**Kick-off: 1U rack keyboard console**

Data-centre technicians still wheel trolleys with a monitor to faulty servers. We want a screen, keyboard and pointing device that fold flat, live in one rack unit and pull out on slides. Plan for 20,000 a year.

**Fit**
- Closed height with slides: one rack unit, 44.45 mm. The rack opening is 450 mm wide.
- It hangs on our own slides: 7 mm thick, 27 mm high, three M4 screws a side on their centre line, 130 mm apart.
- Closed depth at most 580 mm, with handle and cord retention.
- Mass at most 8 kg, so that one person can fit it.

**Use**
- Shows 1366 x 768 pixel for pixel, at least 16 inches on the diagonal.
- Full keyboard with number pad, letter keys at 19 mm pitch, travel at least 1.8 mm. Nothing may touch the closed screen.
- The screen stays at any angle up to at least 100 degrees. Raising it takes at most 35 N at the handle.
- It survives 10,000 openings, and 100 N on the handle when fully open.
- Two USB type A sockets at the front, for use while working.

**Connections and surroundings**
- VGA (DE-15) and USB to a server or KVM switch. IEC 60320 C14 inlet, 90 to 264 V, at most 25 W.
- 0 to 40 °C. IEC 62368-1 and class A emissions.

**Cost**
Factory cost at most 170 euros, screen included.

**Shop**
We are an ordinary electronic-equipment maker with press and machine shops, moulding, welding, painting and final assembly. Our regular suppliers cover castings, extrusions, cable sets, circuit boards, springs, rubber, headed and turned parts, plating, printing and standard components.

The designer's answer:

## What one rack unit leaves

The slides take 14 of the 450 mm, which leaves 436. A base that wide would have no play, and paint adds about 0.2. The base is therefore 435 wide: 435 + 0.2 + 14 = 449.2, which leaves 0.8 of play. The heights are the harder budget. From the base's underside, the deck ends at 23 mm and the closed screen starts at 25. The lid is 17.5 thick and ends at 42.5. The slides hang 0.5 below, which makes 43.0 in all.

| Screen | Result |
|---|---|
| 17.3 inch wide | fits, smaller picture in the same width |
| **18.5 inch wide, 1366 x 768** | module 430.4 x 254.6 x 9.9, fits a 436 frame |
| 19 inch, 5:4 | only 1280 columns; about 70 mm taller, so about 592 deep |

The 18.5 inch module nearly fills the frame. The lid's metal back therefore wraps outside it, 441.8 across, and its sides end 0.5 above the slides.

The frame's face closes 1.5 deep between the slides, and its foot swings deeper between them as the lid opens. At 436 it would jam, for the slides stand 435.2 apart. There the frame is 434 wide, with a side wall of 1 instead of 2 at the foot, and the step runs on along the handle.

## Where the mains parts go

| Place | 25 W supply, 28 mm high |
|---|---|
| Under the keyboard | the ceiling is only 20.5 above the underside |
| Behind the screen | the whole lid is 17.5 thick |
| **Bay behind the hinges** | 42 high; costs 140 mm of depth |

The bay wins, and total depth is still 522. It also puts all mains parts in an earthed steel box, which suits the safety standard. Its steel stays unpainted, so that seams, studs and gasket conduct. The model has the tray painted all over; the bare area isn't in it yet. Vents in roof and sides replace a fan.

## Holding the lid at any angle

A prop or detent holds only at set angles, so the hinges work by friction. I estimate the lid at 2.5 kg, with its centre 161 mm from the axis: 2.5 x 9.81 x 0.161 = 3.95, say 4.0 N m when flat. Friction must exceed that. The 35 N limit caps it at 35 x 0.344 - 4.0 = 8.0 N m.

I choose 2.6 N m a hinge. Two greased bronze washers rub at a mean radius of 5.3 mm under 2000 N: 2 x 0.123 x 2000 x 0.0053 = 2.6 N m, with the friction coefficient assumed. Lifting then takes (5.2 + 4.0) / 0.344 = 27 N. Three packs of three disc springs keep the load as the washers wear; their combined deflection is 3 x 0.185 = 0.56 mm.

There is no latch. Closed, the crossbar hangs in front of the base, 18.5 below the hinge axis. A 100 N pull raises the lid with only 1.9 N m, against 9.2 from friction and weight.

## Somebody leans on the open lid

At 110 degrees a lug on each hinge arm meets its post, about 8.7 mm from the axis. With 100 N on the handle, each lug carries (50 x 0.344 + 0.7 - 2.6) / 0.0087 = 1.8 kN. That is for a push at mid-handle; towards an end one side carries more, and its share must be worked out before release. This load sizes the hinge parts:

- **Post ear.** The lug pushes 10.2 mm beside the ear's middle. The twist gives 18 N m / (0.24 x 14 x 8²) = 84 MPa, if the ear takes it alone. The shaft's push adds bending and shear, still to be summed and set against the zinc's yield.
- **Back shell.** Two pins a side, 16 mm apart, carry 50 x 305 / 16 = 0.95 kN each. On 2 mm aluminium that is 160 MPa of bearing, under its yield of about 195 until one side carries 61 N.
- **Hinge frame.** A flanged 3 mm steel plate carries both posts, with legs along the tray's sides and under the bay to spread the load.

A 1.2 mm steel shell would weigh 1.4 kg instead of 0.8 and use up most of the friction margin.

## Keys within 18 mm

From circuit board to key top there are 18.1 mm. Laptop keyboards typically travel about 1.5 mm, which is too little. Scissor mechanisms add two levers a key: 204 more mouldings for 102 keys. The cost target rules them out. Each cap instead has a plunger in a moulded guide, over one silicone dome sheet. Travel is 2.2 mm, with contact at 1.2. Caps wider than one unit have a plunger and dome at each end, so a press at the end registers without a levelling wire.

A trackball would stand into the 2 mm gap under the screen. A touchpad with an 80 x 45 window does not.

## Materials and processes at 20,000 a year

| Pieces | Material | Process | Asks of the shape |
|---|---|---|---|
| Tray, bay cover, cross rail | galvanised steel, 1.2 and 1.5 mm | blank, fold; tray painted outside the bay | one thickness; dimples sink screw heads |
| Back shell | aluminium 5052, 2 mm | blank, fold, drill, paint | as above |
| Hinge frame | steel S355, 3 mm | blank, bend, tap, zinc plate | room for threads |
| Deck, lid frame, hinge covers | PC-ABS V0 | injection mould | even walls, draft, leaning notches |
| Handle | PA6-GF30 | injection mould | channel open at the back |
| Key caps, touchpad buttons | ABS | injection mould | thin legs and arms |
| Key frame | acetal | injection mould | tapered guides |
| Dome sheet | silicone | press, print carbon | no undercuts |
| Hinge posts and arms | zinc | die cast, finish holes | draft, cored foot |
| Hinge shafts | steel C45 | cold head, roll, harden, grind | flange, hexagon, knurl |
| Friction and keyed washers | phosphor bronze; steel C45 | blank, tumble; keyed ones hardened | simple outlines |
| Face sheet, touchpad face; foam pads | PC; foam | die cut | flat outlines |
| Grip strip | aluminium 5052 | blank, bend, anodise | shallow bends |
| Five circuit boards | FR4 | etch, place, reflow | sockets at the edges |

Bought: screen module, supply, fused inlet, disc springs, switches, sockets, leads, clips and fasteners.

## Closing it up

1. Press nuts, studs and standoffs into the tray; screw in hinge frame and cross rail.
2. Snap the caps into the key frame, add domes and board, and screw it down. Fit touchpad, USB board, video board, supply and inlet.
3. Build the hinges and pin them to the back shell. Add screen, frame and handle.
4. Lay the leads with the lid held over the base, close the bay, and fit the deck while the lid lies on the bay.
5. Lower the lid, feed the harness loop under the deck, and screw the posts from below. Their 5 mm clearance holes let them find their spacing.

## Check against the brief

| Target | Verdict |
|---|---|
| 44.45 high | 43.0 by size. The unlatched lid may spring up by an estimated 0.9, to 43.9: to be tested |
| 450 opening | 449.2 by size, with 0.8 of play. Between the slides the lid has (435.2 - 434) / 2 = 0.6 a side. Free running of both to be tested |
| Slide screws | met: three M4 a side, 130 apart |
| Depth 580 | met: 354 ahead of the axis + 168.4 behind = 522.4 |
| 8 kg | estimated 7.2, to be weighed |
| Screen | size and pixel count met: 18.5 inch, 1366 x 768; pixel for pixel over VGA to be tested |
| Keyboard | met: 19 pitch, 2.2 travel, 1.6 clear of the screen |
| Any angle to 100 degrees | stop at 110, met; holding to be tested |
| 35 N to raise | 27 N calculated, to be tested |
| 10,000 openings | to be tested |
| 100 N fully open | not shown yet. Twist of the post ears and bearing at the pin holes calculated for a push at mid-handle; bending and shear of the ears, stop lugs and a push at one end to be calculated; the rest, from handle to tray, to be tested |
| Front USB | two type A sockets provided. They stand behind the deck's wall, which comes down past them, so a plug enters 10.5 of its 12 mm: contact to be tested, and the recess cut deeper if it is poor. For use with the lid open, and an ordinary stick must come out before closing |
| VGA, USB, C14 | met: DE-15 and C14 in the bay's rear wall, three 2 m USB leads with type A plugs |
| 90 to 264 V, 25 W, 0 to 40 °C | about 20 W expected; all to be tested |
| Safety, emissions | to be tested |
| 170 euros | not costed, so quotes must be added up before release; served by plunger keys, moulded covers and one post for both sides |

Still open: the bay overhangs the last slide screw by 169 mm and may sag about 0.3 mm, plus 0.3 for each 10 N, both to be tested. From about 7 N it sinks below the slides and adds to the height, so the pull of the cords must be worked out, and the bay stiffened if they take up the room.

Trade-offs I accept: the lid must come off before the deck and keyboard. Nothing seals against liquid.

design.py (build123d, millimetres) builds the pieces and their assembly, and ends with product, the parts list, where each made piece names the folder of its shop programs. Its other words: bodies: what moves as one, the first standing still; joins: how the copies of a body hold; joints: a tree, each at 0 in the pose drawn; holds_by: the pair that keeps a setting, or hand, or load; flexible: thin and springy; stops: copies that meet at the end of a range; followers: pushed along until they touch; cables: drawn only; order: each copy with the way it comes from, and how far; show: about six seconds of the product at work; bends: pressed aside as the other moves; limbs: a latch, tab or flap that bends as part of its piece; yearly: how many are made in a year; spec: the ratings, loads, sizes and flows of such a product; tools: tool points with their payload. Part 1 of 2:

FILE: design.py
"""1U rack console: 18.5 inch screen in a lid on friction hinges, keyboard, touchpad and a rear bay for the electronics."""
from collections import namedtuple
from math import asin, cos, degrees, radians, sin, tan

from build123d import *


# Base: y = 0 lies under the hinge axis
WIDTH, FRONT, REAR = 435, -316, 16  # with paint and two slides of 7, it leaves 0.8 of play in the rack
DECK_Z, DECK_WALL, DRAFT = 23, 2.5, 1
LEAN = 3  # of notches and snap legs, along which the halves of a mould shut on each other
NOSE = 10, 6  # chamfer of the palm rest, deep and high
NOSE_Z = 4.6  # the deck's front skirt ends here, over the tray's lip
SEAM_Y = -195  # groove between keyboard and palm rest
STEEL, SIDE_H = 1.21, DECK_Z - DECK_WALL
ROLLOVER, OUTER, INNER = 0.2, 0, -1  # blanked edges are rolled over on the skin that a hand meets, and the burr lies on the other
SIDE_Y, SLANT = (-309, 12), 4  # ends of the tray's sides, which slant in toward the top
SKIRT = [(SIDE_Y[0] + 0.2, NOSE_Z), (SIDE_Y[0] + SLANT - 0.3, SIDE_H), (SIDE_Y[1] - SLANT + 0.3, SIDE_H), (SIDE_Y[1] + 0.6, STEEL)]  # lower edge of the deck's sides
DIMPLE_D, DIMPLE_H, M3_CLEAR = 9, 2.5, 3.4  # dimples keep the screw heads inside 1U
SEAT_Z = STEEL + DIMPLE_H
BOSS_D, PILOT = 6.4, 2.3  # for 2.9 tapping screws
RAIL_Y, RAIL_L, RAIL_WEB, RAIL_H, RAIL_T = -250, 420, 14, 11, 1.52  # channel that carries the palm rest
RAIL_NUTS = [(x, RAIL_Y) for x in (-165, 115)]  # they fix the rail to the tray
RAIL_SCREWS = [(x, RAIL_Y) for x in (-203, -130, 40, 203)]  # they pass through the rail into the deck
PALM_RIBS, PALM_RIB = [(x, -239) for x in (72, 100, 128, 156)], (1.5, 66)  # they stand on the rail
DECK_SCREWS = [(s * x, y) for s in (-1, 1) for x, y in ((203, -292), (203, -130), (60, -9))] + [(40, -292)]
SLIDE_NUTS, SLIDE_Z = [(s, y) for s in (-1, 1) for y in (-270, -140, -10)], 13
USB_X, USB_Z, USB_WINDOW, USB_RECESS = (153.5, 174.5), 10.45, (15, 7), (17, 9, 1.5)  # USB type A, plug 12 x 4.5 with a grip of 16 x 8
USB_SOCKET = 13.1, 17.8, 5.7  # its mouth stands just behind the deck's wall

# Rear bay, which the lid hides
BAY_W, BAY_FRONT, BAY_REAR, BAY_H, BAY_SIDE, BAY_LIP = 270, 19, 159, 42, 16, 14
BAY_NUTS, NUT_Z = [(s, y) for s in (-1, 1) for y in (35, 89, 143)], 9
LIP_NUTS, LIP_Z = (-120, -45, 35, 115), 34.5  # the rear wall is screwed to a lip of the cover
GASKET = 258, 5, 3.5  # squeezed to 2.5 under the cover's front wall and the frame's legs
VENT_D, VENT_PITCH = 4, 7
PORT, PORT_D, GROOVE = (22, 13), 12, 1.5  # x and z of the harness's port between base and bay, and its grommet
INLET, INLET_CUT, INLET_SCREW = (-85, 21.5), (27.5, 32), 20  # IEC 60320 C14
SUPPLY, SUPPLY_HOLES, TERMINAL_PITCH = (-45, 62), (-27.5, 27.5), 7.62
EARTH, COVER_EARTH = [(-115, 112), (-115, 86)], (-20, 125)  # one stud for the inlet's earth alone, one for the leads to supply, lid and cover
VGA_X, VGA_FLANGE, VGA_POSTS, VGA_THREAD = 30, (30.8, 12.5), 25, 2.85  # DE-15 with 4-40 screw locks

# P-clips
CLIP_REACH, CLIP_R, CLIP_LEGS = 11.5, 4.7, 2.6
HARNESS_REACH, HARNESS_R = 10.5, 3.7  # a smaller size grips the lid's harness on each side of the hinge
HARNESS_X, LEADS_X = -110, 142  # on the hinge frame, for the lid's harness and the three USB leads
LOOP_X, LOOP_Y = (-126, -150.5), -30  # the harness's service loop, which lets the lid lie on the bay while the deck goes on or off
SIDE_CLIP, CORD_CLIP = (149, 28.5), (-30, 22)  # screws outside the bay: y and z for the USB leads, x and z for the mains cord

# Boards: outline (x0, y0, x1, y1), screws, and height of the underside
PCB = 1.6
Board = namedtuple("Board", "box screws z")
KEY_BOARD = Board((-188, -200, 188, -40), [(x, y) for x in (-165, 0, 165) for y in (-193, -64.5)] + [(x, -122.25) for x in (-114, 0, 104.5)], SEAT_Z)
PAD_BOARD = Board((-101, -306, 7, -203), [(x, y) for x in (-96, 2) for y in (-291, -209)], 16)
USB_BOARD = Board((134, -312.6, 194, -275), [(139, -298), (189, -298)], 6)
VIDEO_BOARD = Board((2, 70, 100, BAY_REAR - STEEL - 0.4), [(x, y) for x in (7, 95) for y in (76, 150)], 6)
CONTROL_BOX = -208, 26, -100, 51
PLUGS = {"power": (12, 108), "backlight": (22, 76), "panel": (62.5, 78), "control": (78, 77),  # on the video board
         "key board": (30, -47), "to touchpad": (-70, -47), "touchpad": (-88, -281), "control board": (-107, 33),
         "left USB": (USB_X[0], -284), "right USB": (USB_X[1], -284)}
LEAD_ENDS = [(90, y, 4) for y in (232, 212, 192)]  # type A plugs of the two front sockets and of the keyboard; their leads are drawn short

# Keyboard
PITCH, KEY_GAP, SMALL = 19, 2.4, 0.75
KEY_X, KEY_Y, NUMPAD_X = -183, -70, 107  # rear left corner of the keys, left edge of the number pad
ROWS = [[1] * 13 + [2], [1.5] + [1] * 12 + [1.5], [1.75] + [1] * 11 + [2.25], [2.25] + [1] * 10 + [2.75], [1.5, 1, 1, 1.25, 5, 1, 1.25]]
NUMPAD_ROWS = [[1] * 4, [1] * 3, [1] * 3, [1] * 3, [2, 1]]
CAPS = {"Key": (1, 1), "Small key": (1, SMALL), "Alt key": (1.25, 1), "Tab key": (1.5, 1), "Caps key": (1.75, 1),
        "Double key": (2, 1), "Enter key": (2.25, 1), "Shift key": (2.75, 1), "Space bar": (5, 1)}
CAP_Z, CAP_H, TRAVEL, MAKE = 20.2, 3.2, 2.2, 1.2  # the contact closes at MAKE, and the dome's crown takes up the rest
STEM_D, GUIDE_L, LEG_W, BARB = 5, 7, 4.1, 0.55  # greased plungers and snap legs in place of scissors
FRAME_Z, FRAME_T, FRAME_REAR = CAP_Z - TRAVEL, 2, -58
SHEET_Z, SHEET_T, DOME_H, PRELOAD = SEAT_Z + PCB, 1, 5.4, 0.3
WEB, TWIN_WEB = 0.6, 0.47  # wall of a dome in 45 Shore A: 0.6 N, and 0.35 N for each of the two under a wide cap

# Touchpad and its buttons
PAD, PAD_SIZE, PAD_FACE = (-47, -234.5), (80, 45), 1.5
PAD_Z = PAD_BOARD.z + PCB
BUTTON_Y, BUTTON_SIZE, BUTTON_PITCH = -273.5, (40.4, 19), 41.4
BUTTON_ARM, BUTTON_LIFT, BUTTON_PEGS, BUTTON_TILT = 18, 1, (-30, 30), 0.8
SWITCH_H, SWITCH_PLAY, CLICK = 4.3, 0.1, 0.25
BAR_Y = -BUTTON_SIZE[1] / 2 - BUTTON_ARM - 1.5
SWITCH_X, SWITCH_Y = [-BUTTON_PITCH / 2, BUTTON_PITCH / 2], BUTTON_Y - 3

# Hinges: x is measured from the middle of the product
AXIS_Z, OPEN, MOST = 33.5, 105, 110
COVER_X, COVER_W, COVER_Y, COVER_TOP, COVER_WALL = 165.5, 48, (-9, 12.2), 8.7, 1.2
COVER_Z, COVER_CATCH, SKIRT_W, SLIT_X = 18.5, DECK_Z - DECK_WALL - 0.4, 45, -150  # the harness leaves the deck by the slit

# Inside the hinges: a lock nut presses two greased bronze washers against the post, through three packs of three disc springs.
# At 2000 N each hinge slips at 2.6 N m; the nut sets this, with the lid shut and the cover off.
POST_X, POST_W, POST_Y = 174, 27.6, (-7.3, 1.5, 9.5)  # y: front, rear of the cross wall, heel
POST_SCREWS, POST_TAP = [(-8.5, -3), (8.5, -3)], 10
EAR_T, WASHER_D, BRONZE_T, KEYED_T, FLANGE_T = 8, 14, 0.91, 1.21, 2
BORE, SHAFT_D, KNURL_D, HEX, THREAD_D = 7, 6.95, 7.04, 6, 6
DISC_BORE, DISC_T, DISC_RISE = 7.2, 0.8, 0.115  # DIN 2093 A 14, pressed down from a rise of 0.3
PACK = 3 * DISC_T + DISC_RISE
BRONZE_X = POST_X + EAR_T / 2, POST_X - EAR_T / 2 - BRONZE_T
FLANGE_X, KEYED_X = BRONZE_X[0] + BRONZE_T, BRONZE_X[1] - KEYED_T
STACK_X = KEYED_X - 3 * PACK
SHAFT_X, SHAFT_L, THREAD_L, HEX_Z = 150.5, 56, 9, 19  # the shaft's tip, and lengths from there
FLANGE_Z = FLANGE_X - SHAFT_X
STOP_R, STOP_W, STOP_Z = 10.3, 6.6, (-6.5, -1.5)  # a lug of the arm meets the post when the lid is right open
ARM_X, ARM_W, ARM_L, ARM_R, ARM_TOP, ARM_SCREW = 203, 18, 47, 5.5, 2.5, 39
ARM_END = FLANGE_X + FLANGE_T - ARM_X
RIB_X, RIB_W, RIB_Y, RIB_PIN_Z, PIN_D, PIN_L = (-10, 15.6), 7, (31, 47), -1, 3, 10  # ribs of the arm, pinned to the back shell's flange

# Hinge frame: a flanged beam that carries both posts, with legs along the tray's sides and under the bay
BEAM_T, BEAM_H, BEAM_Y = 3.04, 15, (-32, -15, 11)  # y: front, rear in the middle, rear at the posts
BEAM_TOP = SEAT_Z + BEAM_T
SIDE_LEG, BAY_LEG = (189, 213, -108), (96, 129, 60)  # from x, to x, end
BEAM_SCREWS = [(s * x, y) for s in (-1, 1) for x, y in ((204, -12), (204, -56), (204, -100), (110, -22), (120, 31), (120, 53))]  # all hinge screws have a locking patch
POST_HOLES, POST_CLEAR = [(s * POST_X + x, y) for s in (-1, 1) for x, y in POST_SCREWS], 5  # the posts find their own spacing

# Lid: y runs from the hinge axis to the handle, z toward the user
FACE_Z, BACK_Z, LID_FOOT, LID_TOP, LID_WALL, ALU = 8.5, -7, -8, 312, 2, 2
LID_W, EDGE_X, EDGE_Z = 436, 216.9, 6.3  # beyond EDGE_Z, and at its foot, the lid comes between the slides and is narrower
SKIN_Z = BACK_Z - ALU
LID_SEAT = BACK_Z + DIMPLE_H
NOTCH_W, NOTCH_TOP = 50, 11.5
SCREEN_Y, ACTIVE, PANEL = 180, (409.8, 230.4), (430.4, 254.6, 9.9)
FACE_BOX, FACE_T = (-215.5, 23, 215.5, 309.5), 1
PANEL_Z = FACE_Z - FACE_T - 2.4
TOUCH_KEYS, LENS_D = [(-200 + 16 * k, 39) for k in range(6)], 3
COLLAR_D, COLLAR_T = 4.5, 0.8
FLANGE_Y, FLANGE_H = (26, 308), 15.5
BEND_ROOM = 0.4  # the sides of the lid frame stand clear of the back shell's bends
LID_SCREWS = [(x, 17) for x in (-125, -45, 45, 125)]
LID_CLIP, LID_EARTH = (-90, 12), (-45, 2)  # studs in the back shell
FOAM, FOAM_AT = (50, 20, 3), [(x, y) for x in (-180, 180) for y in (70, 290)]
BUMPERS = [(x, 302) for x in (-209, 209)]
HANDLE_FOOT, SHOULDER, BAR, BAR_TOP, HANDLE_WALL = LID_TOP + 0.2, 335, 343.5, (152, 354), 2.4
OPENING_X, FLANK = 134, 42  # half the opening under the crossbar, and the slant of its flanks
BAR_Z, EAR_X = (12, 25), 170  # the crossbar stands forward, in front of the closed base
HANDLE_SCREWS = [(s * x, 323) for s in (-1, 1) for x in (182, 204)]
TAB_X, TAB = 193, (20, 4, 2)  # the handle traps these tabs of the frame
STRIP_T = 0.76

# Folds of the sheet pieces: middle of the line where the bend begins, the way it leaves, width, straight leg; wings widen the leg to close a corner
Fold = namedtuple("Fold", "at heading width leg angle skew slant wing", defaults=(90, 0, 0, 0))
SIDE_X, BAY_X = WIDTH / 2 - 2 * STEEL, BAY_W / 2 - 3 * STEEL - 0.15
LIP_Y, WALL_Y = FRONT + 5, BAY_REAR - 2 * STEEL
TRAY_FOLDS = [Fold((0, LIP_Y), -90, WIDTH - 8, 4.1, 45), Fold((0, WALL_Y), 90, 2 * BAY_X - 4, BAY_H - 2 * STEEL, wing=BAY_W / 2 - BAY_X + 2),
              *[Fold((s * BAY_X, (BAY_FRONT + WALL_Y) / 2), 90 - 90 * s, WALL_Y - BAY_FRONT - 6, BAY_SIDE - 2 * STEEL) for s in (-1, 1)],
              *[Fold((s * SIDE_X, sum(SIDE_Y) / 2), 90 - 90 * s, SIDE_Y[1] - SIDE_Y[0], SIDE_H - 2 * STEEL, slant=SLANT) for s in (-1, 1)]]
LIP_FACE = BAY_REAR - STEEL - 0.1
ROOF_X, ROOF_Y = BAY_W / 2 - 2 * STEEL, (BAY_FRONT + 2 * STEEL, LIP_FACE - 2 * STEEL)
BAY_FOLDS = [Fold((0, ROOF_Y[0]), -90, 2 * ROOF_X - 2, BAY_H - 2 * STEEL - SEAT_Z, wing=STEEL + 0.9), Fold((0, ROOF_Y[1]), 90, 2 * ROOF_X - 4, BAY_LIP - 2 * STEEL),
             *[Fold((s * ROOF_X, sum(ROOF_Y) / 2), 90 - 90 * s, ROOF_Y[1] - ROOF_Y[0] - 2, BAY_H - 2 * STEEL - 1.4, wing=2 * STEEL + 1) for s in (-1, 1)]]
SHELL_X = EDGE_X
SHELL_FOLDS = [Fold((s * SHELL_X, sum(FLANGE_Y) / 2), 90 - 90 * s, FLANGE_Y[1] - FLANGE_Y[0], FLANGE_H - 2 * ALU) for s in (-1, 1)]
BEAM_FOLD = Fold((0, BEAM_Y[0]), -90, 2 * SIDE_LEG[0] - 10, BEAM_H - 2 * BEAM_T)
RAIL_FOLDS = [Fold((0, RAIL_Y + s * RAIL_WEB / 2), 90 * s, RAIL_L, RAIL_H - 2 * RAIL_T) for s in (-1, 1)]
STRIP_X, STRIP_W = OPENING_X - 2 * STRIP_T * tan(radians(FLANK / 2)), 10
STRIP_FOLDS = [Fold((s * STRIP_X, 0), 90 - 90 * s, STRIP_W, 32, FLANK, s * 12) for s in (-1, 1)]

SUPPLY_SCREWS = [(SUPPLY[0] + x, SUPPLY[1]) for x in SUPPLY_HOLES]
ARM_HOLES = [(s * ARM_X, ARM_SCREW) for s in (-1, 1)]
TRAY_DIMPLES = dict.fromkeys(DECK_SCREWS + RAIL_SCREWS + RAIL_NUTS + KEY_BOARD.screws + BEAM_SCREWS + SUPPLY_SCREWS, M3_CLEAR) | dict.fromkeys(POST_HOLES, POST_CLEAR)
SHELL_DIMPLES = dict.fromkeys(LID_SCREWS + HANDLE_SCREWS + ARM_HOLES, M3_CLEAR)
BEAM_CLIPS = [(HARNESS_X, -HARNESS_REACH), (LEADS_X - CLIP_REACH, 0)]
UP = Align.CENTER, Align.CENTER, Align.MIN
DOWN = Align.CENTER, Align.CENTER, Align.MAX


def key_layout():
    """For each kind of cap its places: x, y, turn."""
    places, first = {name: [] for name in CAPS}, KEY_Y - SMALL * PITCH
    named = {width: name for name, (width, depth) in CAPS.items() if depth == 1}
    for left, rows in ((KEY_X, ROWS), (NUMPAD_X, NUMPAD_ROWS)):
        places["Small key"] += [(left + (k + 0.5) * PITCH, (KEY_Y + first) / 2, 0) for k in range(sum(rows[0]))]
        for r, row in enumerate(rows):
            for k, width in enumerate(row):
                places[named[width]].append((left + (sum(row[:k]) + width / 2) * PITCH, first - (r + 0.5) * PITCH, 0))
    places["Double key"] += [(NUMPAD_X + 3.5 * PITCH, first - r * PITCH, 90) for r in (2, 4)]
    places["Small key"] += [(KEY_X + k * PITCH, first - (4 + r * SMALL) * PITCH, 0) for k in (12.5, 13.5, 14.5) for r in (0.5, 1.5)]
    return places


KEYS = key_layout()
KEY_PLACES = [(name, Location((x, y, 0), turn)) for name in KEYS for x, y, turn in KEYS[name]]


def cap_size(name):
    return [units * PITCH - KEY_GAP for units in CAPS[name]]


def is_wide(name):
    return CAPS[name][0] > 1


def stems(name):
    """A wide cap has a stem, a dome and a contact at each end, in place of a levelling wire"""
    reach = CAPS[name][0] * PITCH / 2 - 6.25
    return [(-reach, 0), (reach, 0)] if is_wide(name) else [(0, 0)]


def stem_places(wide):
    return [place * Pos(*stem) for name, place in KEY_PLACES if is_wide(name) == wide for stem in stems(name)]


def panel(box, radius, grow=0):
    """A rounded rectangle between two corners."""
    x0, y0, x1, y1 = box
    with BuildSketch() as outline:
        with Locations(((x0 + x1) / 2, (y0 + y1) / 2)):
            RectangleRounded(x1 - x0 + 2 * grow, y1 - y0 + 2 * grow, radius + grow)
    return outline.sketch


def mirrored(half):
    return half + [(-x, y) for x, y in reversed(half)]


def arch(r, foot):
    """A notch round the hinge axis, which widens down to its foot."""
    a = radians(LEAN)
    with BuildSketch() as notch:
        Circle(r)
        Polygon(*mirrored([(r / cos(a) - foot * tan(a), foot), (r * cos(a), r * sin(a))]), align=None)
    return notch.sketch


def fold_plane(fold, t, share=1):
    """The sheet's underside before (share 0) and after the bend; the inside radius is t."""
    return Plane(Location((*fold.at, 2 * t), fold.heading - 90) * Rot(share * fold.angle, 0, 0) * Pos(0, 0, -2 * t))


def flange(fold, t, rolled=None):
    start, end, half = fold_plane(fold, t, 0), fold_plane(fold, t), fold.width / 2 + fold.wing
    with BuildPart() as part:
        with BuildSketch(end) as leg:
            Polygon((-half, 0), (half, 0), (half + fold.skew - fold.slant, fold.leg), (-half + fold.skew + fold.slant, fold.leg), align=None)
            fillet(leg.vertices().group_by(Axis.Y)[-1], 2)
        extrude(amount=t)
        if rolled is not None:
            chamfer(part.faces().sort_by(Axis(end.origin, end.z_dir))[rolled].edges().sort_by(Axis(end.origin, end.y_dir))[1:], ROLLOVER)
        with BuildSketch(Plane(start.origin, start.x_dir, -start.y_dir)) as root:
            Rectangle(fold.width, t, align=(Align.CENTER, Align.MIN))
        revolve(axis=Axis(start.origin + (0, 0, 2 * t), start.x_dir), revolution_arc=fold.angle)
        extrude(root.sketch, amount=ROLLOVER)  # no edge is broken where the bend leaves the flat
    return part.part


def blanked(outline, t):
    with BuildPart() as part:
        extrude(outline, amount=t, dir=(0, 0, 1))
        chamfer(part.faces().sort_by(Axis.Z)[OUTER].outer_wire().edges(), ROLLOVER)
    return part.part


def dimpled(outline, t, spots):
    """A flat sheet with a pierced dimple at each spot; spots gives the size of each hole."""
    cone = DIMPLE_D / 2 + DIMPLE_H, DIMPLE_D / 2, DIMPLE_H
    with BuildPart() as part:
        add(blanked(outline, t))
        with Locations(*[(x, y, t) for x, y in spots]):
            Cone(*cone, align=UP)
        with Locations(*spots):
            Cone(*cone, align=UP, mode=Mode.SUBTRACT)
        for d in set(spots.values()):
            with Locations(*[spot for spot in spots if spots[spot] == d]):
                Cylinder(d / 2, 10, mode=Mode.SUBTRACT)
    return part.part


def on_side(s, x, y, z):
    """A place on the left (s = -1) or right wall, with its z pointing outward."""
    return Location((s * x, y, z), (0, 90 * s, 0))


def on_rear(x, y, z):
    """A place whose z points to the rear and whose y points up."""
    return Plane((x, y, z), (-1, 0, 0), (0, 1, 0)).location


def d_shell(w, h):
    """The outline of a D-subminiature shell."""
    with BuildSketch() as outline:
        Trapezoid(w, h, 80, rotation=180)
        fillet(outline.vertices(), 2.2)
    return outline.sketch


AT_COVER = Location((0, 0, BAY_H), (0, 180, 0))
AT_VGA = on_rear(VGA_X, BAY_REAR - STEEL, VIDEO_BOARD.z + PCB + VGA_FLANGE[1] / 2)
AT_SIDE_CLIP, AT_CORD_CLIP = on_side(1, BAY_W / 2, *SIDE_CLIP) * Rot(Z=90), on_rear(CORD_CLIP[0], BAY_REAR, CORD_CLIP[1])


# ---------------------------------------------------------------- base
def make_tray():
    with BuildSketch() as floor:
        Polygon(*mirrored([(SIDE_X, LIP_Y), (SIDE_X, REAR), (BAY_X, REAR), (BAY_X, WALL_Y)]), align=None)
        fillet(floor.vertices(), 1.5)
        with Locations(*PAD_BOARD.screws, *USB_BOARD.screws, *VIDEO_BOARD.screws):
            Circle(4.2 / 2, mode=Mode.SUBTRACT)  # clinch standoffs
        with Locations(*EARTH):
            Circle(4 / 2, mode=Mode.SUBTRACT)  # clinch studs
    with BuildPart() as tray:
        add(dimpled(floor.sketch, STEEL, TRAY_DIMPLES))
        add([flange(fold, STEEL, OUTER) for fold in TRAY_FOLDS])
        with Locations(*[on_side(s, WIDTH / 2, y, SLIDE_Z) for s, y in SLIDE_NUTS], AT_CORD_CLIP):
            CounterSinkHole(5.4 / 2, 5.4 / 2 + ROLLOVER, 2, 90)  # clinch nuts, pressed in from the square side
        with Locations(*[on_side(s, BAY_X + STEEL, y, NUT_Z) for s, y in BAY_NUTS]):
            Cylinder(4.2 / 2, 4, mode=Mode.SUBTRACT)
        with BuildSketch(Plane.XZ.offset(-BAY_REAR)):
            with Locations(INLET):
                RectangleRounded(*INLET_CUT, 1.5)
                with GridLocations(2 * INLET_SCREW, 0, 2, 1):
                    Circle(4.2 / 2)
            with Locations(*[(x, LIP_Z) for x in LIP_NUTS]):
                Circle(M3_CLEAR / 2)
            with Locations((VGA_X, AT_VGA.position.Z)):
                add(d_shell(19.8, 10.2))
                with GridLocations(VGA_POSTS, 0, 2, 1):
                    Circle(3.1 / 2)
        extrude(amount=STEEL, mode=Mode.SUBTRACT)
    return tray.part

def make_cross_rail():
    with BuildPart() as rail:
        with BuildSketch():
            with Locations((0, RAIL_Y)):
                Rectangle(RAIL_L, RAIL_WEB)
            with Locations(*RAIL_SCREWS):
                Circle(M3_CLEAR / 2, mode=Mode.SUBTRACT)
            with Locations(*RAIL_NUTS):
                Circle(4.2 / 2, mode=Mode.SUBTRACT)
        extrude(amount=RAIL_T)
        add([flange(fold, RAIL_T) for fold in RAIL_FOLDS])
    return rail.part

def make_bay_cover():
    """Lies on its roof, so that x is mirrored and z runs down."""
    with BuildPart() as cover:
        with BuildSketch(mode=Mode.PRIVATE) as roof:
            add(panel((-ROOF_X, ROOF_Y[0], ROOF_X, ROOF_Y[1]), 0.8))
            with Locations((-SUPPLY[0] - 7, SUPPLY[1])), GridLocations(VENT_PITCH, VENT_PITCH, 8, 6):
                Circle(VENT_D / 2, mode=Mode.SUBTRACT)
            with Locations((-COVER_EARTH[0], COVER_EARTH[1])):
                Circle(4 / 2, mode=Mode.SUBTRACT)  # clinch stud
        add(blanked(roof.sketch, STEEL))
        add([flange(fold, STEEL) for fold in BAY_FOLDS[:2]] + [flange(fold, STEEL, OUTER) for fold in BAY_FOLDS[2:]])
        with BuildSketch(Plane.YZ):
            with Locations((sum(ROOF_Y) / 2, 14)), GridLocations(VENT_PITCH, VENT_PITCH, 14, 2):
                Circle(VENT_D / 2)
            with Locations(*[(y, BAY_H - NUT_Z) for s, y in BAY_NUTS if s > 0]):
                Circle(M3_CLEAR / 2)
        extrude(amount=BAY_W, both=True, mode=Mode.SUBTRACT)
        with Locations(AT_COVER * AT_SIDE_CLIP):
            Cylinder(5.4 / 2, 4, mode=Mode.SUBTRACT)
        with BuildSketch(Plane.XZ.offset(-BAY_FRONT)):
            with Locations((-PORT[0], BAY_H - PORT[1] + 10)):
                SlotCenterToCenter(20, PORT_D, rotation=90)  # takes the grommet, which is slit and wrapped round the leads
            with Locations(*[(s * sum(BAY_LEG[:2]) / 2, BAY_H) for s in (-1, 1)]):  # for the legs of the hinge frame
                RectangleRounded(BAY_LEG[1] - BAY_LEG[0] + 1.4, 2 * (BEAM_TOP + 0.2), 0.6)
        extrude(amount=-STEEL, mode=Mode.SUBTRACT)
        with BuildSketch(Plane.XZ.offset(-LIP_FACE)):
            with Locations((-INLET[0], BAY_H - INLET[1])):
                RectangleRounded(INLET_CUT[0] + 3, INLET_CUT[1] + 1, 1.5)
            with Locations(*[(-x, BAY_H - LIP_Z) for x in LIP_NUTS]):
                Circle(4.2 / 2)
        extrude(amount=STEEL, mode=Mode.SUBTRACT)
        walls = cover.faces().sort_by(Axis.X)
        rims = (cover.faces().sort_by(Axis.Z)[0].edges() + walls[0].edges() + walls[-1].edges()).filter_by(GeomType.CIRCLE)
        chamfer(rims.filter_by(lambda rim: rim.is_closed and abs(rim.radius - VENT_D / 2) < 0.01), ROLLOVER)
    return cover.part


def deck_body(inset=0):
    deep, high = NOSE
    with BuildPart() as body:
        with BuildSketch(Plane.XY.offset(STEEL)):
            with Locations((0, (FRONT + REAR) / 2)):
                Rectangle(WIDTH - 2 * inset, REAR - FRONT - 2 * inset)
        extrude(amount=DECK_Z - STEEL - inset, taper=DRAFT)
        split(bisect_by=Plane((0, FRONT + deep, DECK_Z), z_dir=(0, -high, deep)).offset(-inset), keep=Keep.BOTTOM)
        foot, *_, top = body.edges().group_by(Axis.Z)
        if inset:
            fillet(body.edges() - foot - top.sort_by(Axis.Y)[:-1], inset / 2)
        else:
            fillet(body.edges() - foot, 1.5)
    return body.part


def key_well(grow=0):
    """The opening round the keys, with its bay for the arrow keys."""
    with BuildSketch() as well:
        add(panel((KEY_X, KEY_Y - (5 + SMALL) * PITCH, -KEY_X, KEY_Y), 2, 0.6 + grow))
        add(panel((KEY_X + 12 * PITCH, KEY_Y - (4 + 3 * SMALL) * PITCH, KEY_X + 15 * PITCH, KEY_Y - PITCH), 2, 0.6 + grow))
    return well.sketch


def pad_well(grow=0):
    """The hollow over the touchpad; its rear wall is a long slope."""
    w, d = PAD_SIZE
    with BuildPart() as well:
        with BuildSketch(Plane.XY.offset(PAD_Z + PAD_FACE + 0.1)), Locations(PAD):
            RectangleRounded(w + 2 * grow, d + 2 * grow, 1.5 + grow)
        with BuildSketch(Plane.XY.offset(DECK_Z)), Locations((PAD[0], PAD[1] + 2.5)):
            RectangleRounded(w + 3 + 2 * grow, d + 9 + 2 * grow, 2 + grow)
        loft()
    return well.part


def deck_hollows():
    """All that is sunk into the deck from above."""
    with BuildPart() as hollows:
        extrude(Pos(Z=DECK_Z) * key_well(), amount=FRAME_Z + 0.1 - DECK_Z, taper=8)
        add(pad_well())
        with BuildSketch(Plane.XY.offset(DECK_Z)):
            with Locations((PAD[0], BUTTON_Y)):
                RectangleRounded(BUTTON_PITCH + BUTTON_SIZE[0] + 1.2, BUTTON_SIZE[1] + 1.2, 2)
            with Locations(*[(s * COVER_X, sum(COVER_Y) / 2) for s in (-1, 1)]):
                Rectangle(SKIRT_W + 0.4, COVER_Y[1] - COVER_Y[0] + 0.4)
        extrude(amount=-DECK_WALL)
        with Locations((0, SEAM_Y, DECK_Z)):
            Box(WIDTH, 0.8, 0.3, align=DOWN)
    return hollows.part


def usb_windows(depth):
    """Each window lies in a recess that takes the plug's grip."""
    with BuildPart() as windows:
        for w, h, deep in ((*USB_WINDOW, DECK_WALL + 0.4), USB_RECESS):
            with BuildSketch(Plane.XZ.offset(-FRONT - deep)), Locations(*[(x, USB_Z) for x in USB_X]):
                RectangleRounded(w, h, 0.8)
            extrude(amount=depth + deep)
    return windows.part


def deck_notches():
    """In the rear wall."""
    with BuildPart() as notches:
        with BuildSketch(Plane.XZ.offset(-COVER_Y[1] + 1)):
            with Locations((PORT[0], 0), (LEADS_X, 0)):  # for harness and USB leads
                Trapezoid(14, PORT[1] + 5, 90 - LEAN, align=(Align.CENTER, Align.MIN))
            with Locations((SLIT_X, 0)):
                Trapezoid(6.5, DECK_Z + 1, 90 - LEAN, align=(Align.CENTER, Align.MIN))
            with Locations(*[(s * sum(BAY_LEG[:2]) / 2, 0) for s in (-1, 1)]):  # for the legs of the hinge frame
                Trapezoid(BAY_LEG[1] - BAY_LEG[0] + 3, BEAM_TOP + 1, 90 - LEAN, align=(Align.CENTER, Align.MIN))
        extrude(amount=-10)
    return notches.part


def make_deck():
    ceiling = DECK_Z - DECK_WALL
    with BuildPart() as deck:
        add(deck_body())
        add(deck_body(DECK_WALL), mode=Mode.SUBTRACT)
        with BuildSketch(Plane.XY.offset(STEEL)), Locations((-COVER_X, 0), (COVER_X, 0)):  # the corner stays square where the hinge covers catch
            Rectangle(COVER_W, 2 * (REAR - DECK_WALL))
        extrude(amount=ceiling - STEEL, taper=DRAFT, mode=Mode.SUBTRACT)
        with BuildSketch(Plane.YZ):  # the skirts stand on the tray's sides and lip
            Polygon((FRONT - 1, 0), (FRONT - 1, NOSE_Z), *SKIRT, (SKIRT[-1][0], 0), align=None)
        extrude(amount=WIDTH, both=True, mode=Mode.SUBTRACT)
        with BuildSketch(Plane.XY.offset(ceiling)), Locations(*PALM_RIBS):
            Rectangle(*PALM_RIB)
        extrude(amount=SEAT_Z + RAIL_H - ceiling, taper=DRAFT)
        extrude(Pos(Z=ceiling) * key_well(2), amount=FRAME_Z + 0.1 - ceiling, taper=8)
        add(pad_well(2.5))
        underside = deck.faces().filter_by_position(Axis.Z, ceiling - 0.01, ceiling + 0.01).sort_by(SortBy.AREA)[-1]
        fillet(underside.inner_wires().edges(), DECK_WALL / 4)  # roots of ribs and rims
        for screws, seat in ((DECK_SCREWS, SEAT_Z), (RAIL_SCREWS, SEAT_Z + RAIL_T)):
            with Locations(*[(x, y, seat) for x, y in screws]):
                Cone(BOSS_D / 2 - 0.2, BOSS_D / 2, ceiling - seat, align=UP)
                Cone(PILOT / 2 + 0.05, PILOT / 2 - 0.1, ceiling - seat, align=UP, mode=Mode.SUBTRACT)
        add([deck_hollows(), deck_notches(), usb_windows(1)], mode=Mode.SUBTRACT)
    return deck.part


def make_board(box, holes, pegs=()):
    with BuildPart() as board:
        with BuildSketch():
            add(panel(box, 2))
            for spots, d in ((holes, 3.2), (pegs, 2.6)):
                if spots:
                    with Locations(*spots):
                        Circle(d / 2, mode=Mode.SUBTRACT)
        extrude(amount=PCB)
    return board.part


PEG_HOLES = [(PAD[0] + x, BUTTON_Y + BAR_Y) for x in BUTTON_PEGS]


def make_key_board():
    return make_board(KEY_BOARD.box, KEY_BOARD.screws)


def make_touchpad_board():
    return make_board(PAD_BOARD.box, PAD_BOARD.screws, PEG_HOLES)


def make_usb_board():
    return make_board(USB_BOARD.box, USB_BOARD.screws)


def make_video_board():
    return make_board(VIDEO_BOARD.box, VIDEO_BOARD.screws + [(VGA_X + s * VGA_POSTS / 2, VIDEO_BOARD.box[3] - 4.94) for s in (-1, 1)])


def make_control_board():
    return make_board(CONTROL_BOX, [])


# ---------------------------------------------------------------- keyboard and touchpad
def cap_body(name):
    with BuildPart() as body:
        with BuildSketch():
            RectangleRounded(*cap_size(name), 1.8)
        extrude(amount=CAP_H, taper=15)
        fillet(body.edges().group_by(Axis.Z)[-1], 0.5)
    return body.part


def leg_taper():
    """The snap legs narrow toward their tips."""
    with BuildPart() as wedge:
        with BuildSketch():
            Rectangle(LEG_W, 2 * PITCH)
        extrude(amount=-GUIDE_L, taper=LEAN)
    return wedge.part


def make_cap(name):
    """z = 0 is the rim, which lands on the key frame."""
    (w, d), catch = cap_size(name), -TRAVEL - FRAME_T
    edge, tip = d / 2, SHEET_Z + DOME_H - PRELOAD - CAP_Z
    with BuildPart() as legs:
        with BuildSketch(Plane.YZ):
            Polygon((edge - 1.1, 0), (edge - 0.95, catch - 1.7), (edge - 0.2, catch - 1.7), (edge + BARB, catch - 0.3),
                    (edge + BARB, catch), (edge + 0.05, catch), (edge, 0), align=None)
            mirror(about=Plane.YZ)
        extrude(amount=LEG_W, both=True)
        add(leg_taper(), mode=Mode.INTERSECT)
    with BuildPart() as cap:
        add(cap_body(name))
        with BuildSketch():
            RectangleRounded(w - 2.2, d - 2.2, 0.8)
        extrude(amount=CAP_H - 1.2, taper=15, mode=Mode.SUBTRACT)
        with Locations(*stems(name)):
            add(legs.part)
        with Locations(*[(x, y, tip) for x, y in stems(name)]):
            Cone(STEM_D / 2 - 0.06, STEM_D / 2 + 0.06, CAP_H - 1.2 - tip, align=UP)
            Cone(STEM_D / 2 - 0.96, STEM_D / 2 - 1.08, CAP_H - 1.2 - tip, align=UP, mode=Mode.SUBTRACT)
    return cap.part


KEY_FIELD = *KEY_BOARD.box[:3], FRAME_REAR


def guides(wall, top, taper):
    """Round for a single stem; oblong under a wide cap, which may then tilt without jamming."""
    solids = []
    for wide in (False, True):
        with BuildPart() as guide:
            with BuildSketch(Plane.XY.offset(top)):
                SlotCenterToCenter(1.6, STEM_D + 2 * wall) if wide else Circle(STEM_D / 2 + wall)
            extrude(amount=FRAME_Z - GUIDE_L - top, taper=taper)
        solids += [place * guide.part for place in stem_places(wide)]
    return solids


def guide_bores():
    """They taper as the stems do, so that the play is the same at both ends."""
    return guides(0.13, FRAME_Z, 0.6)


def make_key_frame():
    under, rim = FRAME_Z - FRAME_T, SHEET_Z + SHEET_T - 0.1  # rim and posts squeeze the dome sheet
    with BuildPart() as frame:
        with BuildSketch(Plane.XY.offset(rim)):
            add(panel(KEY_FIELD, 3))
        extrude(amount=FRAME_Z - rim, taper=DRAFT)
        with BuildSketch(Plane.XY.offset(SHEET_Z)):
            add(panel(KEY_FIELD, 3, -1.6))
        extrude(amount=under - SHEET_Z, taper=DRAFT, mode=Mode.SUBTRACT)
        fillet(frame.edges().group_by(Axis.Z)[-2], FRAME_T / 2)
        add(guides(1.3, under, DRAFT))
        add(guide_bores(), mode=Mode.SUBTRACT)
        with Locations(*[place * Pos(x, s * (cap_size(name)[1] / 2 - 0.7), under) for name, place in KEY_PLACES for x, _ in stems(name) for s in (-1, 1)]):
            Box(LEG_W + 0.4, 1.8, FRAME_T, align=UP, mode=Mode.SUBTRACT)
        with Locations(*[(x - CAPS[name][0] * PITCH / 2, y + 3, rim) for name in KEYS for x, y, turn in KEYS[name] if not turn]):  # a post beside each key
            Cone(1.1, 1.25, under - rim, align=UP)
        with Locations(*[(x, y, SHEET_Z) for x, y in KEY_BOARD.screws]):
            Cone(BOSS_D / 2 - 0.3, BOSS_D / 2 - 0.1, under - SHEET_Z, align=UP)
            Cone(PILOT / 2 + 0.05, PILOT / 2 - 0.05, under - SHEET_Z, align=UP, mode=Mode.SUBTRACT)
    return frame.part


CROWN_R, CROWN_Z, DOME_R = 2.75, 3.6, 5.45
DOME = [(0, CROWN_Z + 0.7), (1.75, CROWN_Z + 0.7), (1.8, DOME_H), (CROWN_R - 0.05, DOME_H), (CROWN_R, CROWN_Z), (DOME_R, SHEET_T), (0, SHEET_T)]


def dome_hollow(web):
    pill = PRELOAD + MAKE  # its face is printed with conductive carbon, and bridges two contacts
    return revolved([(0, pill), (1.25, pill), (1.3, CROWN_Z), (CROWN_R - web, CROWN_Z), (DOME_R - web, SHEET_T), (DOME_R - web + 0.05, 0), (0, 0)])


def revolved(profile):
    with BuildPart() as part:
        with BuildSketch(Plane.XZ):
            Polygon(*profile, align=None)
        revolve()
    return part.part


def make_dome_sheet():
    with BuildPart() as sheet:
        with BuildSketch():
            add(panel(KEY_FIELD, 3))
            with Locations(*KEY_BOARD.screws):
                Circle(BOSS_D / 2 + 0.2, mode=Mode.SUBTRACT)
        extrude(amount=SHEET_T)
        for wide, web in ((False, WEB), (True, TWIN_WEB)):
            with Locations(*stem_places(wide)):
                add(revolved(DOME))
                add(dome_hollow(web), mode=Mode.SUBTRACT)
        with BuildSketch():  # air leaves the domes by these grooves and the middle screw holes
            with Locations(*{(0, y) for places in KEYS.values() for x, y, turn in places if not turn}):
                Rectangle(-2 * KEY_X, 1.5)
            with Locations(KEY_BOARD.screws[2]):
                Rectangle(1.5, KEY_BOARD.screws[3][1] - KEY_BOARD.screws[2][1], align=(Align.CENTER, Align.MIN))
        extrude(amount=0.3, mode=Mode.SUBTRACT)
    return sheet.part


def make_plate(w, d, t):
    with BuildPart() as plate:
        with BuildSketch():
            RectangleRounded(w, d, 2)
        extrude(amount=t)
    return plate.part


def make_touchpad_face():
    return make_plate(PAD_SIZE[0] + 4, PAD_SIZE[1] + 4, PAD_FACE)


def button_bodies():
    with BuildPart() as bodies:
        with BuildSketch(Plane.XY.offset(BUTTON_LIFT)), Locations(*[(x, 0) for x in SWITCH_X]):
            RectangleRounded(*BUTTON_SIZE, 1.6)
        extrude(amount=4.5, taper=2)
        fillet(bodies.edges().group_by(Axis.Z)[-1], 0.6)
    return bodies.part


def make_touchpad_buttons():
    """z = 0 is the board's top. Each button hangs on two arms from a bar that lies between board and deck."""
    w, d = BUTTON_SIZE
    with BuildPart() as buttons:
        add(button_bodies())
        with BuildSketch(Plane.XY.offset(BUTTON_LIFT)), Locations(*[(x, 0) for x in SWITCH_X]):
            RectangleRounded(w - 2.4, d - 2.4, 1)
        extrude(amount=SWITCH_H + SWITCH_PLAY - BUTTON_LIFT, taper=2, mode=Mode.SUBTRACT)
        fillet(buttons.edges(Select.LAST).group_by(Axis.Z)[-1], 0.6)
        with Locations(*[(x + a, -d / 2 - BUTTON_ARM / 2, BUTTON_LIFT) for x in SWITCH_X for a in (-14, 14)]):
            Box(4, BUTTON_ARM + 1, 1, align=UP)
        with Locations((0, BAR_Y)):
            Box(2 * w, 3, DECK_Z - DECK_WALL - PAD_Z, align=UP)
        with Locations(*[(x, BAR_Y) for x in BUTTON_PEGS]):
            Cylinder(1.2, PCB, align=DOWN)
    return buttons.part


# ---------------------------------------------------------------- hinges
def make_hinge_frame():
    (side_in, side_out, toe), (bay_in, bay_out, heel), (front, waist, rear) = SIDE_LEG, BAY_LEG, BEAM_Y
    half = [(side_in, front), (side_in, toe), (side_out, toe), (side_out, rear), (bay_out, rear), (bay_out, heel), (bay_in, heel), (bay_in, waist)]
    with BuildPart() as frame:
        with BuildSketch() as plate:
            Polygon(*mirrored(half), align=None)
            fillet(plate.vertices(), 4)
            for spots, d in ((BEAM_SCREWS, 3), (BEAM_CLIPS, 4), (POST_HOLES, POST_CLEAR)):
                with Locations(*spots):
                    Circle(d / 2, mode=Mode.SUBTRACT)
        extrude(amount=BEAM_T)
        add(flange(BEAM_FOLD, BEAM_T))
        with BuildSketch(Plane.XZ), Locations((PLUGS["key board"][0] + 4, BEAM_H)):  # for the keyboard's lead
            RectangleRounded(20, 6, 2)
        extrude(amount=-toe, mode=Mode.SUBTRACT)
    return frame.part


def post_core():
    with BuildPart() as core:
        with BuildSketch(Plane.XY.offset(BEAM_TOP - AXIS_Z)), Locations((0, 0.5)):
            SlotOverall(11, 5.5, rotation=90)
        extrude(amount=17, taper=1.5)
    return core.part


def post_casting():
    """Its origin lies on the hinge axis. It has a ledge for a bronze washer and a stop face on both sides, so that it serves left and right."""
    (front, wall, heel), foot, r, lean = POST_Y, BEAM_TOP - AXIS_Z, WASHER_D / 2, radians(MOST - 90)
    stop = [(z * tan(lean) - STOP_Z[1] / cos(lean) + 0.1, z) for z in (-STOP_R - 0.5, -r - 0.4)]
    with BuildPart() as post:
        with BuildSketch(Plane.YZ):
            Circle(r)
            Rectangle(2 * r, r + 1, align=(Align.CENTER, Align.MAX))
        extrude(amount=EAR_T / 2, both=True, taper=DRAFT)
        with BuildSketch(Plane.YZ):
            Polygon((front, foot - 1), (heel, foot - 1), (r + 0.3, -r), (front, -r), align=None)
        extrude(amount=EAR_T / 2 + 0.8, both=True, taper=DRAFT)
        with BuildSketch(Plane.YZ):
            Polygon((front, foot - 1), (wall, foot - 1), (wall, stop[0][1]), *stop, (front, stop[1][1]), align=None)
        extrude(amount=POST_W / 2, both=True, taper=DRAFT)
        split(bisect_by=Plane.XY.offset(foot))
        add(post_core(), mode=Mode.SUBTRACT)
    return post.part


def make_hinge_post():
    with BuildPart() as post:
        add(post_casting())
        Cylinder(BORE / 2, EAR_T, rotation=(0, 90, 0), mode=Mode.SUBTRACT)
        with Locations(*[(x, y, BEAM_TOP - AXIS_Z) for x, y in POST_SCREWS]):
            Cylinder(4 / 2, POST_TAP, align=UP, mode=Mode.SUBTRACT)
            Cylinder(3.3 / 2, POST_TAP + 2, align=UP, mode=Mode.SUBTRACT)
    return post.part


def make_friction_washer():
    """Its square side, toward +x, stands on the post's ledge."""
    with BuildPart() as washer:
        with BuildSketch() as outline:
            Circle(WASHER_D / 2)
            Rectangle(WASHER_D / 2, WASHER_D, align=(Align.MIN, Align.CENTER))
            fillet(outline.vertices().group_by(Axis.X)[-1], 0.8)
            Circle(DISC_BORE / 2, mode=Mode.SUBTRACT)
        extrude(amount=BRONZE_T)
    return washer.part

def make_keyed_washer():
    with BuildPart() as washer:
        with BuildSketch():
            Circle(WASHER_D / 2)
            RegularPolygon(HEX / 2 + 0.05, 6, major_radius=False, mode=Mode.SUBTRACT)
        extrude(amount=KEYED_T)
    return washer.part

def shaft_profile(stock=0):
    """From the tip: the thread's blank, hexagon and journal, flange, knurl."""
    blank, r, knurl, rim = (THREAD_D - 0.65) / 2, SHAFT_D / 2 + stock, KNURL_D / 2, WASHER_D / 2
    face, back = FLANGE_Z - stock, FLANGE_Z + FLANGE_T
    return [(0, 0), (blank - 0.3, 0), (blank, 0.5), (blank, THREAD_L + 1), (r, THREAD_L + 2), (r, face), (rim, face), (rim, back),
            (knurl, back), (knurl, SHAFT_L - 0.5), (knurl - 0.5, SHAFT_L), (0, SHAFT_L)]


def make_hinge_shaft():
    with BuildPart() as shaft:
        add(revolved(shaft_profile()))
        with BuildSketch():
            Circle(BORE)
            RegularPolygon(HEX / 2, 6, major_radius=False, mode=Mode.SUBTRACT)
        extrude(amount=HEX_Z, mode=Mode.SUBTRACT)
        Cylinder(THREAD_D / 2, THREAD_L, align=UP)
    return shaft.part


def arm_casting():
    """The right arm. Its barrel reaches into the hinge cover, where it is pressed against the shaft's flange and carries the stop lug."""
    r, (low, high) = WASHER_D / 2 - 0.1, STOP_Z
    with BuildPart() as lug:
        with BuildSketch(Plane.YZ.offset(ARM_END)):
            Polygon((0, 0), (-r, 0), (-r - 0.1, high), (-2 * r, high), (-2 * r, low), (0, low), align=None)
            Circle(STOP_R, mode=Mode.INTERSECT)
            Circle(r)
        extrude(amount=STOP_W)
        with BuildSketch(), Locations((ARM_END, 0)):
            Rectangle(2 * STOP_W, 3 * STOP_R)
        extrude(amount=STOP_R, both=True, taper=DRAFT, mode=Mode.INTERSECT)
    with BuildPart() as arm:
        Cylinder(ARM_R, ARM_W, rotation=(0, 90, 0))
        with BuildSketch(Plane.YZ):
            Polygon((0, LID_SEAT), (ARM_L, LID_SEAT), (ARM_L, ARM_TOP), (0, ARM_TOP), align=None)
        extrude(amount=ARM_W / 2, both=True)
        with BuildSketch():
            add(panel((-ARM_W / 2, -2 * ARM_R, ARM_W / 2, ARM_L), 3))
        extrude(amount=2 * ARM_R, both=True, taper=2, mode=Mode.INTERSECT)
        Cylinder(ARM_R, -ARM_END, rotation=(0, 90, 0), align=DOWN)
        add(lug.part)
        with BuildSketch() as ribs, Locations(*[(sum(RIB_X) / 2, y) for y in RIB_Y]):
            RectangleRounded(RIB_X[1] - RIB_X[0], RIB_W, 1)
        extrude(amount=ARM_TOP, taper=1.5)
        extrude(ribs.sketch, amount=LID_SEAT, taper=1.5)
    return arm.part


def make_right_hinge_arm():
    with BuildPart() as arm:
        add(arm_casting())
        with Locations(on_side(1, ARM_W, 0, 0)):
            Hole(BORE / 2)
        with Locations((0, ARM_SCREW)):
            Hole(3 / 2)
        with Locations(*[on_side(1, RIB_X[1], y, RIB_PIN_Z) for y in RIB_Y]):  # right through, so that the pins can be driven out
            Hole(PIN_D / 2)
    return arm.part


def make_left_hinge_arm():
    return mirror(make_right_hinge_arm(), Plane.YZ)


def cover_body(inset=0):
    with BuildPart() as body:
        with BuildSketch(Plane.XY.offset(COVER_Z - AXIS_Z)), Locations((0, sum(COVER_Y) / 2)):
            Rectangle(COVER_W - 2 * inset, COVER_Y[1] - COVER_Y[0] - 2 * inset)
        extrude(amount=AXIS_Z - COVER_Z + COVER_TOP - inset, taper=0.6)
        for side, r in ((0, 7.5), (-1, 5.5)):
            fillet(body.edges().group_by(Axis.Z)[-1].sort_by(Axis.Y)[side], r - inset)
    return body.part


def cover_notches():
    foot, deck = COVER_Z - AXIS_Z, DECK_Z - AXIS_Z
    with BuildPart() as notches:
        extrude(Plane.YZ * arch(ARM_R + 0.4, foot), amount=COVER_W, both=True)  # for arm and harness
        with BuildSketch(Plane.XZ):  # the ends stop at the deck
            Polygon((SKIRT_W / 2 - (deck - foot) * tan(radians(LEAN)), foot), (COVER_W, foot), (COVER_W, deck), (SKIRT_W / 2, deck), align=None)
            mirror(about=Plane.YZ)
        extrude(amount=COVER_W, both=True)
    return notches.part


def barb_taper():
    """The barbs of a hinge cover narrow toward their catch."""
    with BuildPart() as wedge:
        with BuildSketch(Plane.XY.offset(COVER_Z - AXIS_Z)):
            Rectangle(10, 2 * REAR)
        extrude(amount=COVER_CATCH - COVER_Z, taper=LEAN)
    return wedge.part


def make_hinge_cover():
    """Its origin lies on the hinge axis. Its ends stand on the deck, and barbs on its skirts catch under it."""
    catch, foot = COVER_CATCH - AXIS_Z, COVER_Z - AXIS_Z
    with BuildPart() as cover:
        with BuildSketch(Plane.YZ):
            for s, y in zip((-1, 1), COVER_Y):
                Polygon(*[(y - s, foot), (y, foot), (y + s * 0.7, catch - 0.4), (y + s * 0.7, catch), (y - s, catch)][::s], align=None)
        extrude(amount=COVER_W, both=True)
        add(barb_taper(), mode=Mode.INTERSECT)
        add(cover_body())
        add([cover_body(COVER_WALL), cover_notches()], mode=Mode.SUBTRACT)
    return cover.part


# ---------------------------------------------------------------- lid
def lid_body(inset=0):
    with BuildPart() as body:
        with BuildSketch(Plane.XY.offset(BACK_Z)):
            with Locations((0, (LID_FOOT + LID_TOP) / 2)):
                Rectangle(LID_W - 2 * inset, LID_TOP - LID_FOOT - 2 * inset)
            with Locations((-COVER_X, 0), (COVER_X, 0)):
                Rectangle(NOTCH_W + 2 * inset, 2 * (NOTCH_TOP + inset), mode=Mode.SUBTRACT)
        extrude(amount=FACE_Z - BACK_Z - inset, taper=0.6)
        fillet(body.edges().group_by(Axis.Z)[-1].group_by(Axis.Y)[0], -LID_FOOT - inset)
        if inset:
            fillet(body.edges() - body.edges().group_by(Axis.Z)[0] - body.edges().filter_by(Axis.X).filter_by_position(Axis.Y, LID_FOOT, NOTCH_TOP), inset / 2)
    return body.part


def windows(grow=0):
    """The screen's window, and the holes that light the touch keys."""
    with BuildSketch() as holes:
        with Locations((0, SCREEN_Y)):
            RectangleRounded(ACTIVE[0] + 2 + 2 * grow, ACTIVE[1] + 2 + 2 * grow, 0.6)
        with Locations(*TOUCH_KEYS):
            Circle(LENS_D / 2 + 0.1 + grow)
    return holes.sketch


def lid_hollows():
    with BuildPart() as hollows:
        extrude(Pos(Z=FACE_Z) * panel(FACE_BOX, 2, 0.3), amount=-FACE_T)  # seat of the face sheet
        extrude(Pos(Z=FACE_Z) * windows(), amount=PANEL_Z - FACE_Z)
        with Locations(*[(x, y, FACE_Z - FACE_T) for x, y in TOUCH_KEYS]):  # the face sheet traps the collar of each light pipe
            Cylinder(COLLAR_D / 2 + 0.15, COLLAR_T + 0.15, align=DOWN)
    return hollows.part


def lid_notches():
    with BuildPart() as notches:
        for r, side in ((ARM_R + 0.25, 1), (4, -1)):  # for arms and harness
            extrude(Plane.YZ.offset(COVER_X) * arch(r, BACK_Z), amount=side * (NOTCH_W / 2 + 2 * LID_WALL))
        with BuildSketch(Plane.YZ.offset(ARM_X)):
            with Locations(*[(y, BACK_Z) for y in RIB_Y]):  # for the ribs of the hinge arms
                Trapezoid(RIB_W + 1.6, 10, 90 - LEAN, align=(Align.CENTER, Align.MIN))
            with Locations((sum(FLANGE_Y) / 2, BACK_Z)):  # for the bends of the back shell
                Trapezoid(FLANGE_Y[1] - FLANGE_Y[0] + 1, BEND_ROOM, 90 - LEAN, align=(Align.CENTER, Align.MIN))
        extrude(amount=2 * ARM_W)
        mirror(about=Plane.YZ)
    return notches.part


def slide_room():
    """Cut from the sides of lid frame and handle, where they lie or swing between the slides."""
    with BuildPart() as room:
        with BuildSketch(Plane((EDGE_X, 0, 0), (0, 1, 0), (1, 0, 0.01))):
            Polygon((LID_FOOT - 1, BACK_Z - 1), (0, BACK_Z - 1), (0.5, EDGE_Z), (400, EDGE_Z), (400, FACE_Z + 5), (LID_FOOT - 1, FACE_Z + 5), align=None)
        extrude(amount=5)
        mirror(about=Plane.YZ)
    return room.part


def make_lid_frame():
    with BuildPart() as frame:
        add(lid_body())
        add(lid_body(LID_WALL), mode=Mode.SUBTRACT)
        with Locations((0, FACE_BOX[1] - 2, PANEL_Z)):
            Box(LID_W - 2, LID_TOP - FACE_BOX[1] + 1, FACE_Z - LID_WALL - PANEL_Z, align=(Align.CENTER, Align.MIN, Align.MIN))
        seat = frame.faces().filter_by_position(Axis.Z, PANEL_Z - 0.01, PANEL_Z + 0.01).sort_by(SortBy.AREA)[-1]
        fillet(seat.edges().sort_by(Axis.Y)[1:], LID_WALL / 2)
        with BuildSketch(Plane.XY.offset(PANEL_Z)):  # ribs that locate the panel
            for s, length in ((-1, 7), (1, 3)):
                with Locations((0, SCREEN_Y + s * (PANEL[1] / 2 + 0.4 + length / 2))), GridLocations(90, 0, 3, 1):
                    Rectangle(1.4, length)
        extrude(amount=-6, taper=DRAFT)
        with Locations(*[(x, y, LID_SEAT) for x, y in LID_SCREWS]):
            Cone(BOSS_D / 2 - 0.3, BOSS_D / 2 - 0.1, FACE_Z - LID_WALL - LID_SEAT, align=UP)
            Cone(PILOT / 2 + 0.05, PILOT / 2 - 0.05, FACE_Z - LID_WALL - LID_SEAT, align=UP, mode=Mode.SUBTRACT)
        with Locations(*[(s * TAB_X, LID_TOP + TAB[1] / 2 - 1, BACK_Z) for s in (-1, 1)]):
            Box(*TAB, align=UP)
        add([lid_notches(), lid_hollows(), slide_room()], mode=Mode.SUBTRACT)
    return frame.part


def make_back_shell():
    notch = [(COVER_X - NOTCH_W / 2, LID_FOOT + 1), (COVER_X - NOTCH_W / 2, NOTCH_TOP), (COVER_X + NOTCH_W / 2, NOTCH_TOP), (COVER_X + NOTCH_W / 2, LID_FOOT + 1)]
    ear = [(SHELL_X, SHOULDER - 0.5), (EAR_X, SHOULDER + 13), (EAR_X, LID_TOP)]
    with BuildSketch() as back:
        Polygon(*mirrored([*notch, (SHELL_X, LID_FOOT + 1), *ear]), align=None)
        fillet(back.vertices(), 1.5)
        with Locations(LID_CLIP, LID_EARTH):
            Circle(4 / 2, mode=Mode.SUBTRACT)  # clinch studs
    with BuildPart() as shell:
        add(dimpled(back.sketch, ALU, SHELL_DIMPLES))
        add([flange(fold, ALU, OUTER) for fold in SHELL_FOLDS])
        with BuildSketch(Plane.YZ), Locations(*[(y, RIB_PIN_Z - SKIN_Z) for y in RIB_Y]):
            Circle(PIN_D / 2)
        extrude(amount=WIDTH, both=True, mode=Mode.SUBTRACT)
    return shell.part


def handle_body(inset=0):
    root = OPENING_X + (BAR - HANDLE_FOOT) / tan(radians(FLANK))
    half = [(OPENING_X, BAR), (root, HANDLE_FOOT), (LID_W / 2, HANDLE_FOOT), (LID_W / 2, SHOULDER), BAR_TOP]
    with BuildPart() as body:
        with BuildSketch(Plane.XY.offset(BACK_Z)):
            Polygon(*mirrored(half), align=None)
            offset(amount=-inset, kind=Kind.INTERSECTION)
        extrude(amount=BAR_Z[1] - BACK_Z - inset, taper=0.6)
        split(bisect_by=Plane((0, HANDLE_FOOT, FACE_Z), z_dir=(0, -1, 2)).offset(-inset), keep=Keep.BOTTOM)
        for s in (-1, 1):
            split(bisect_by=Plane((s * LID_W / 2, 0, FACE_Z + 1), z_dir=(s, 0, 4)).offset(-inset), keep=Keep.BOTTOM)
    return body.part


def handle_relief():
    """The room behind the crossbar."""
    with BuildPart() as relief:
        with BuildSketch(Plane.XZ.offset(-BAR)):
            Polygon(*mirrored([(EAR_X, BACK_Z), (OPENING_X, BAR_Z[0])]), align=None)
        extrude(amount=100, both=True)
    return relief.part
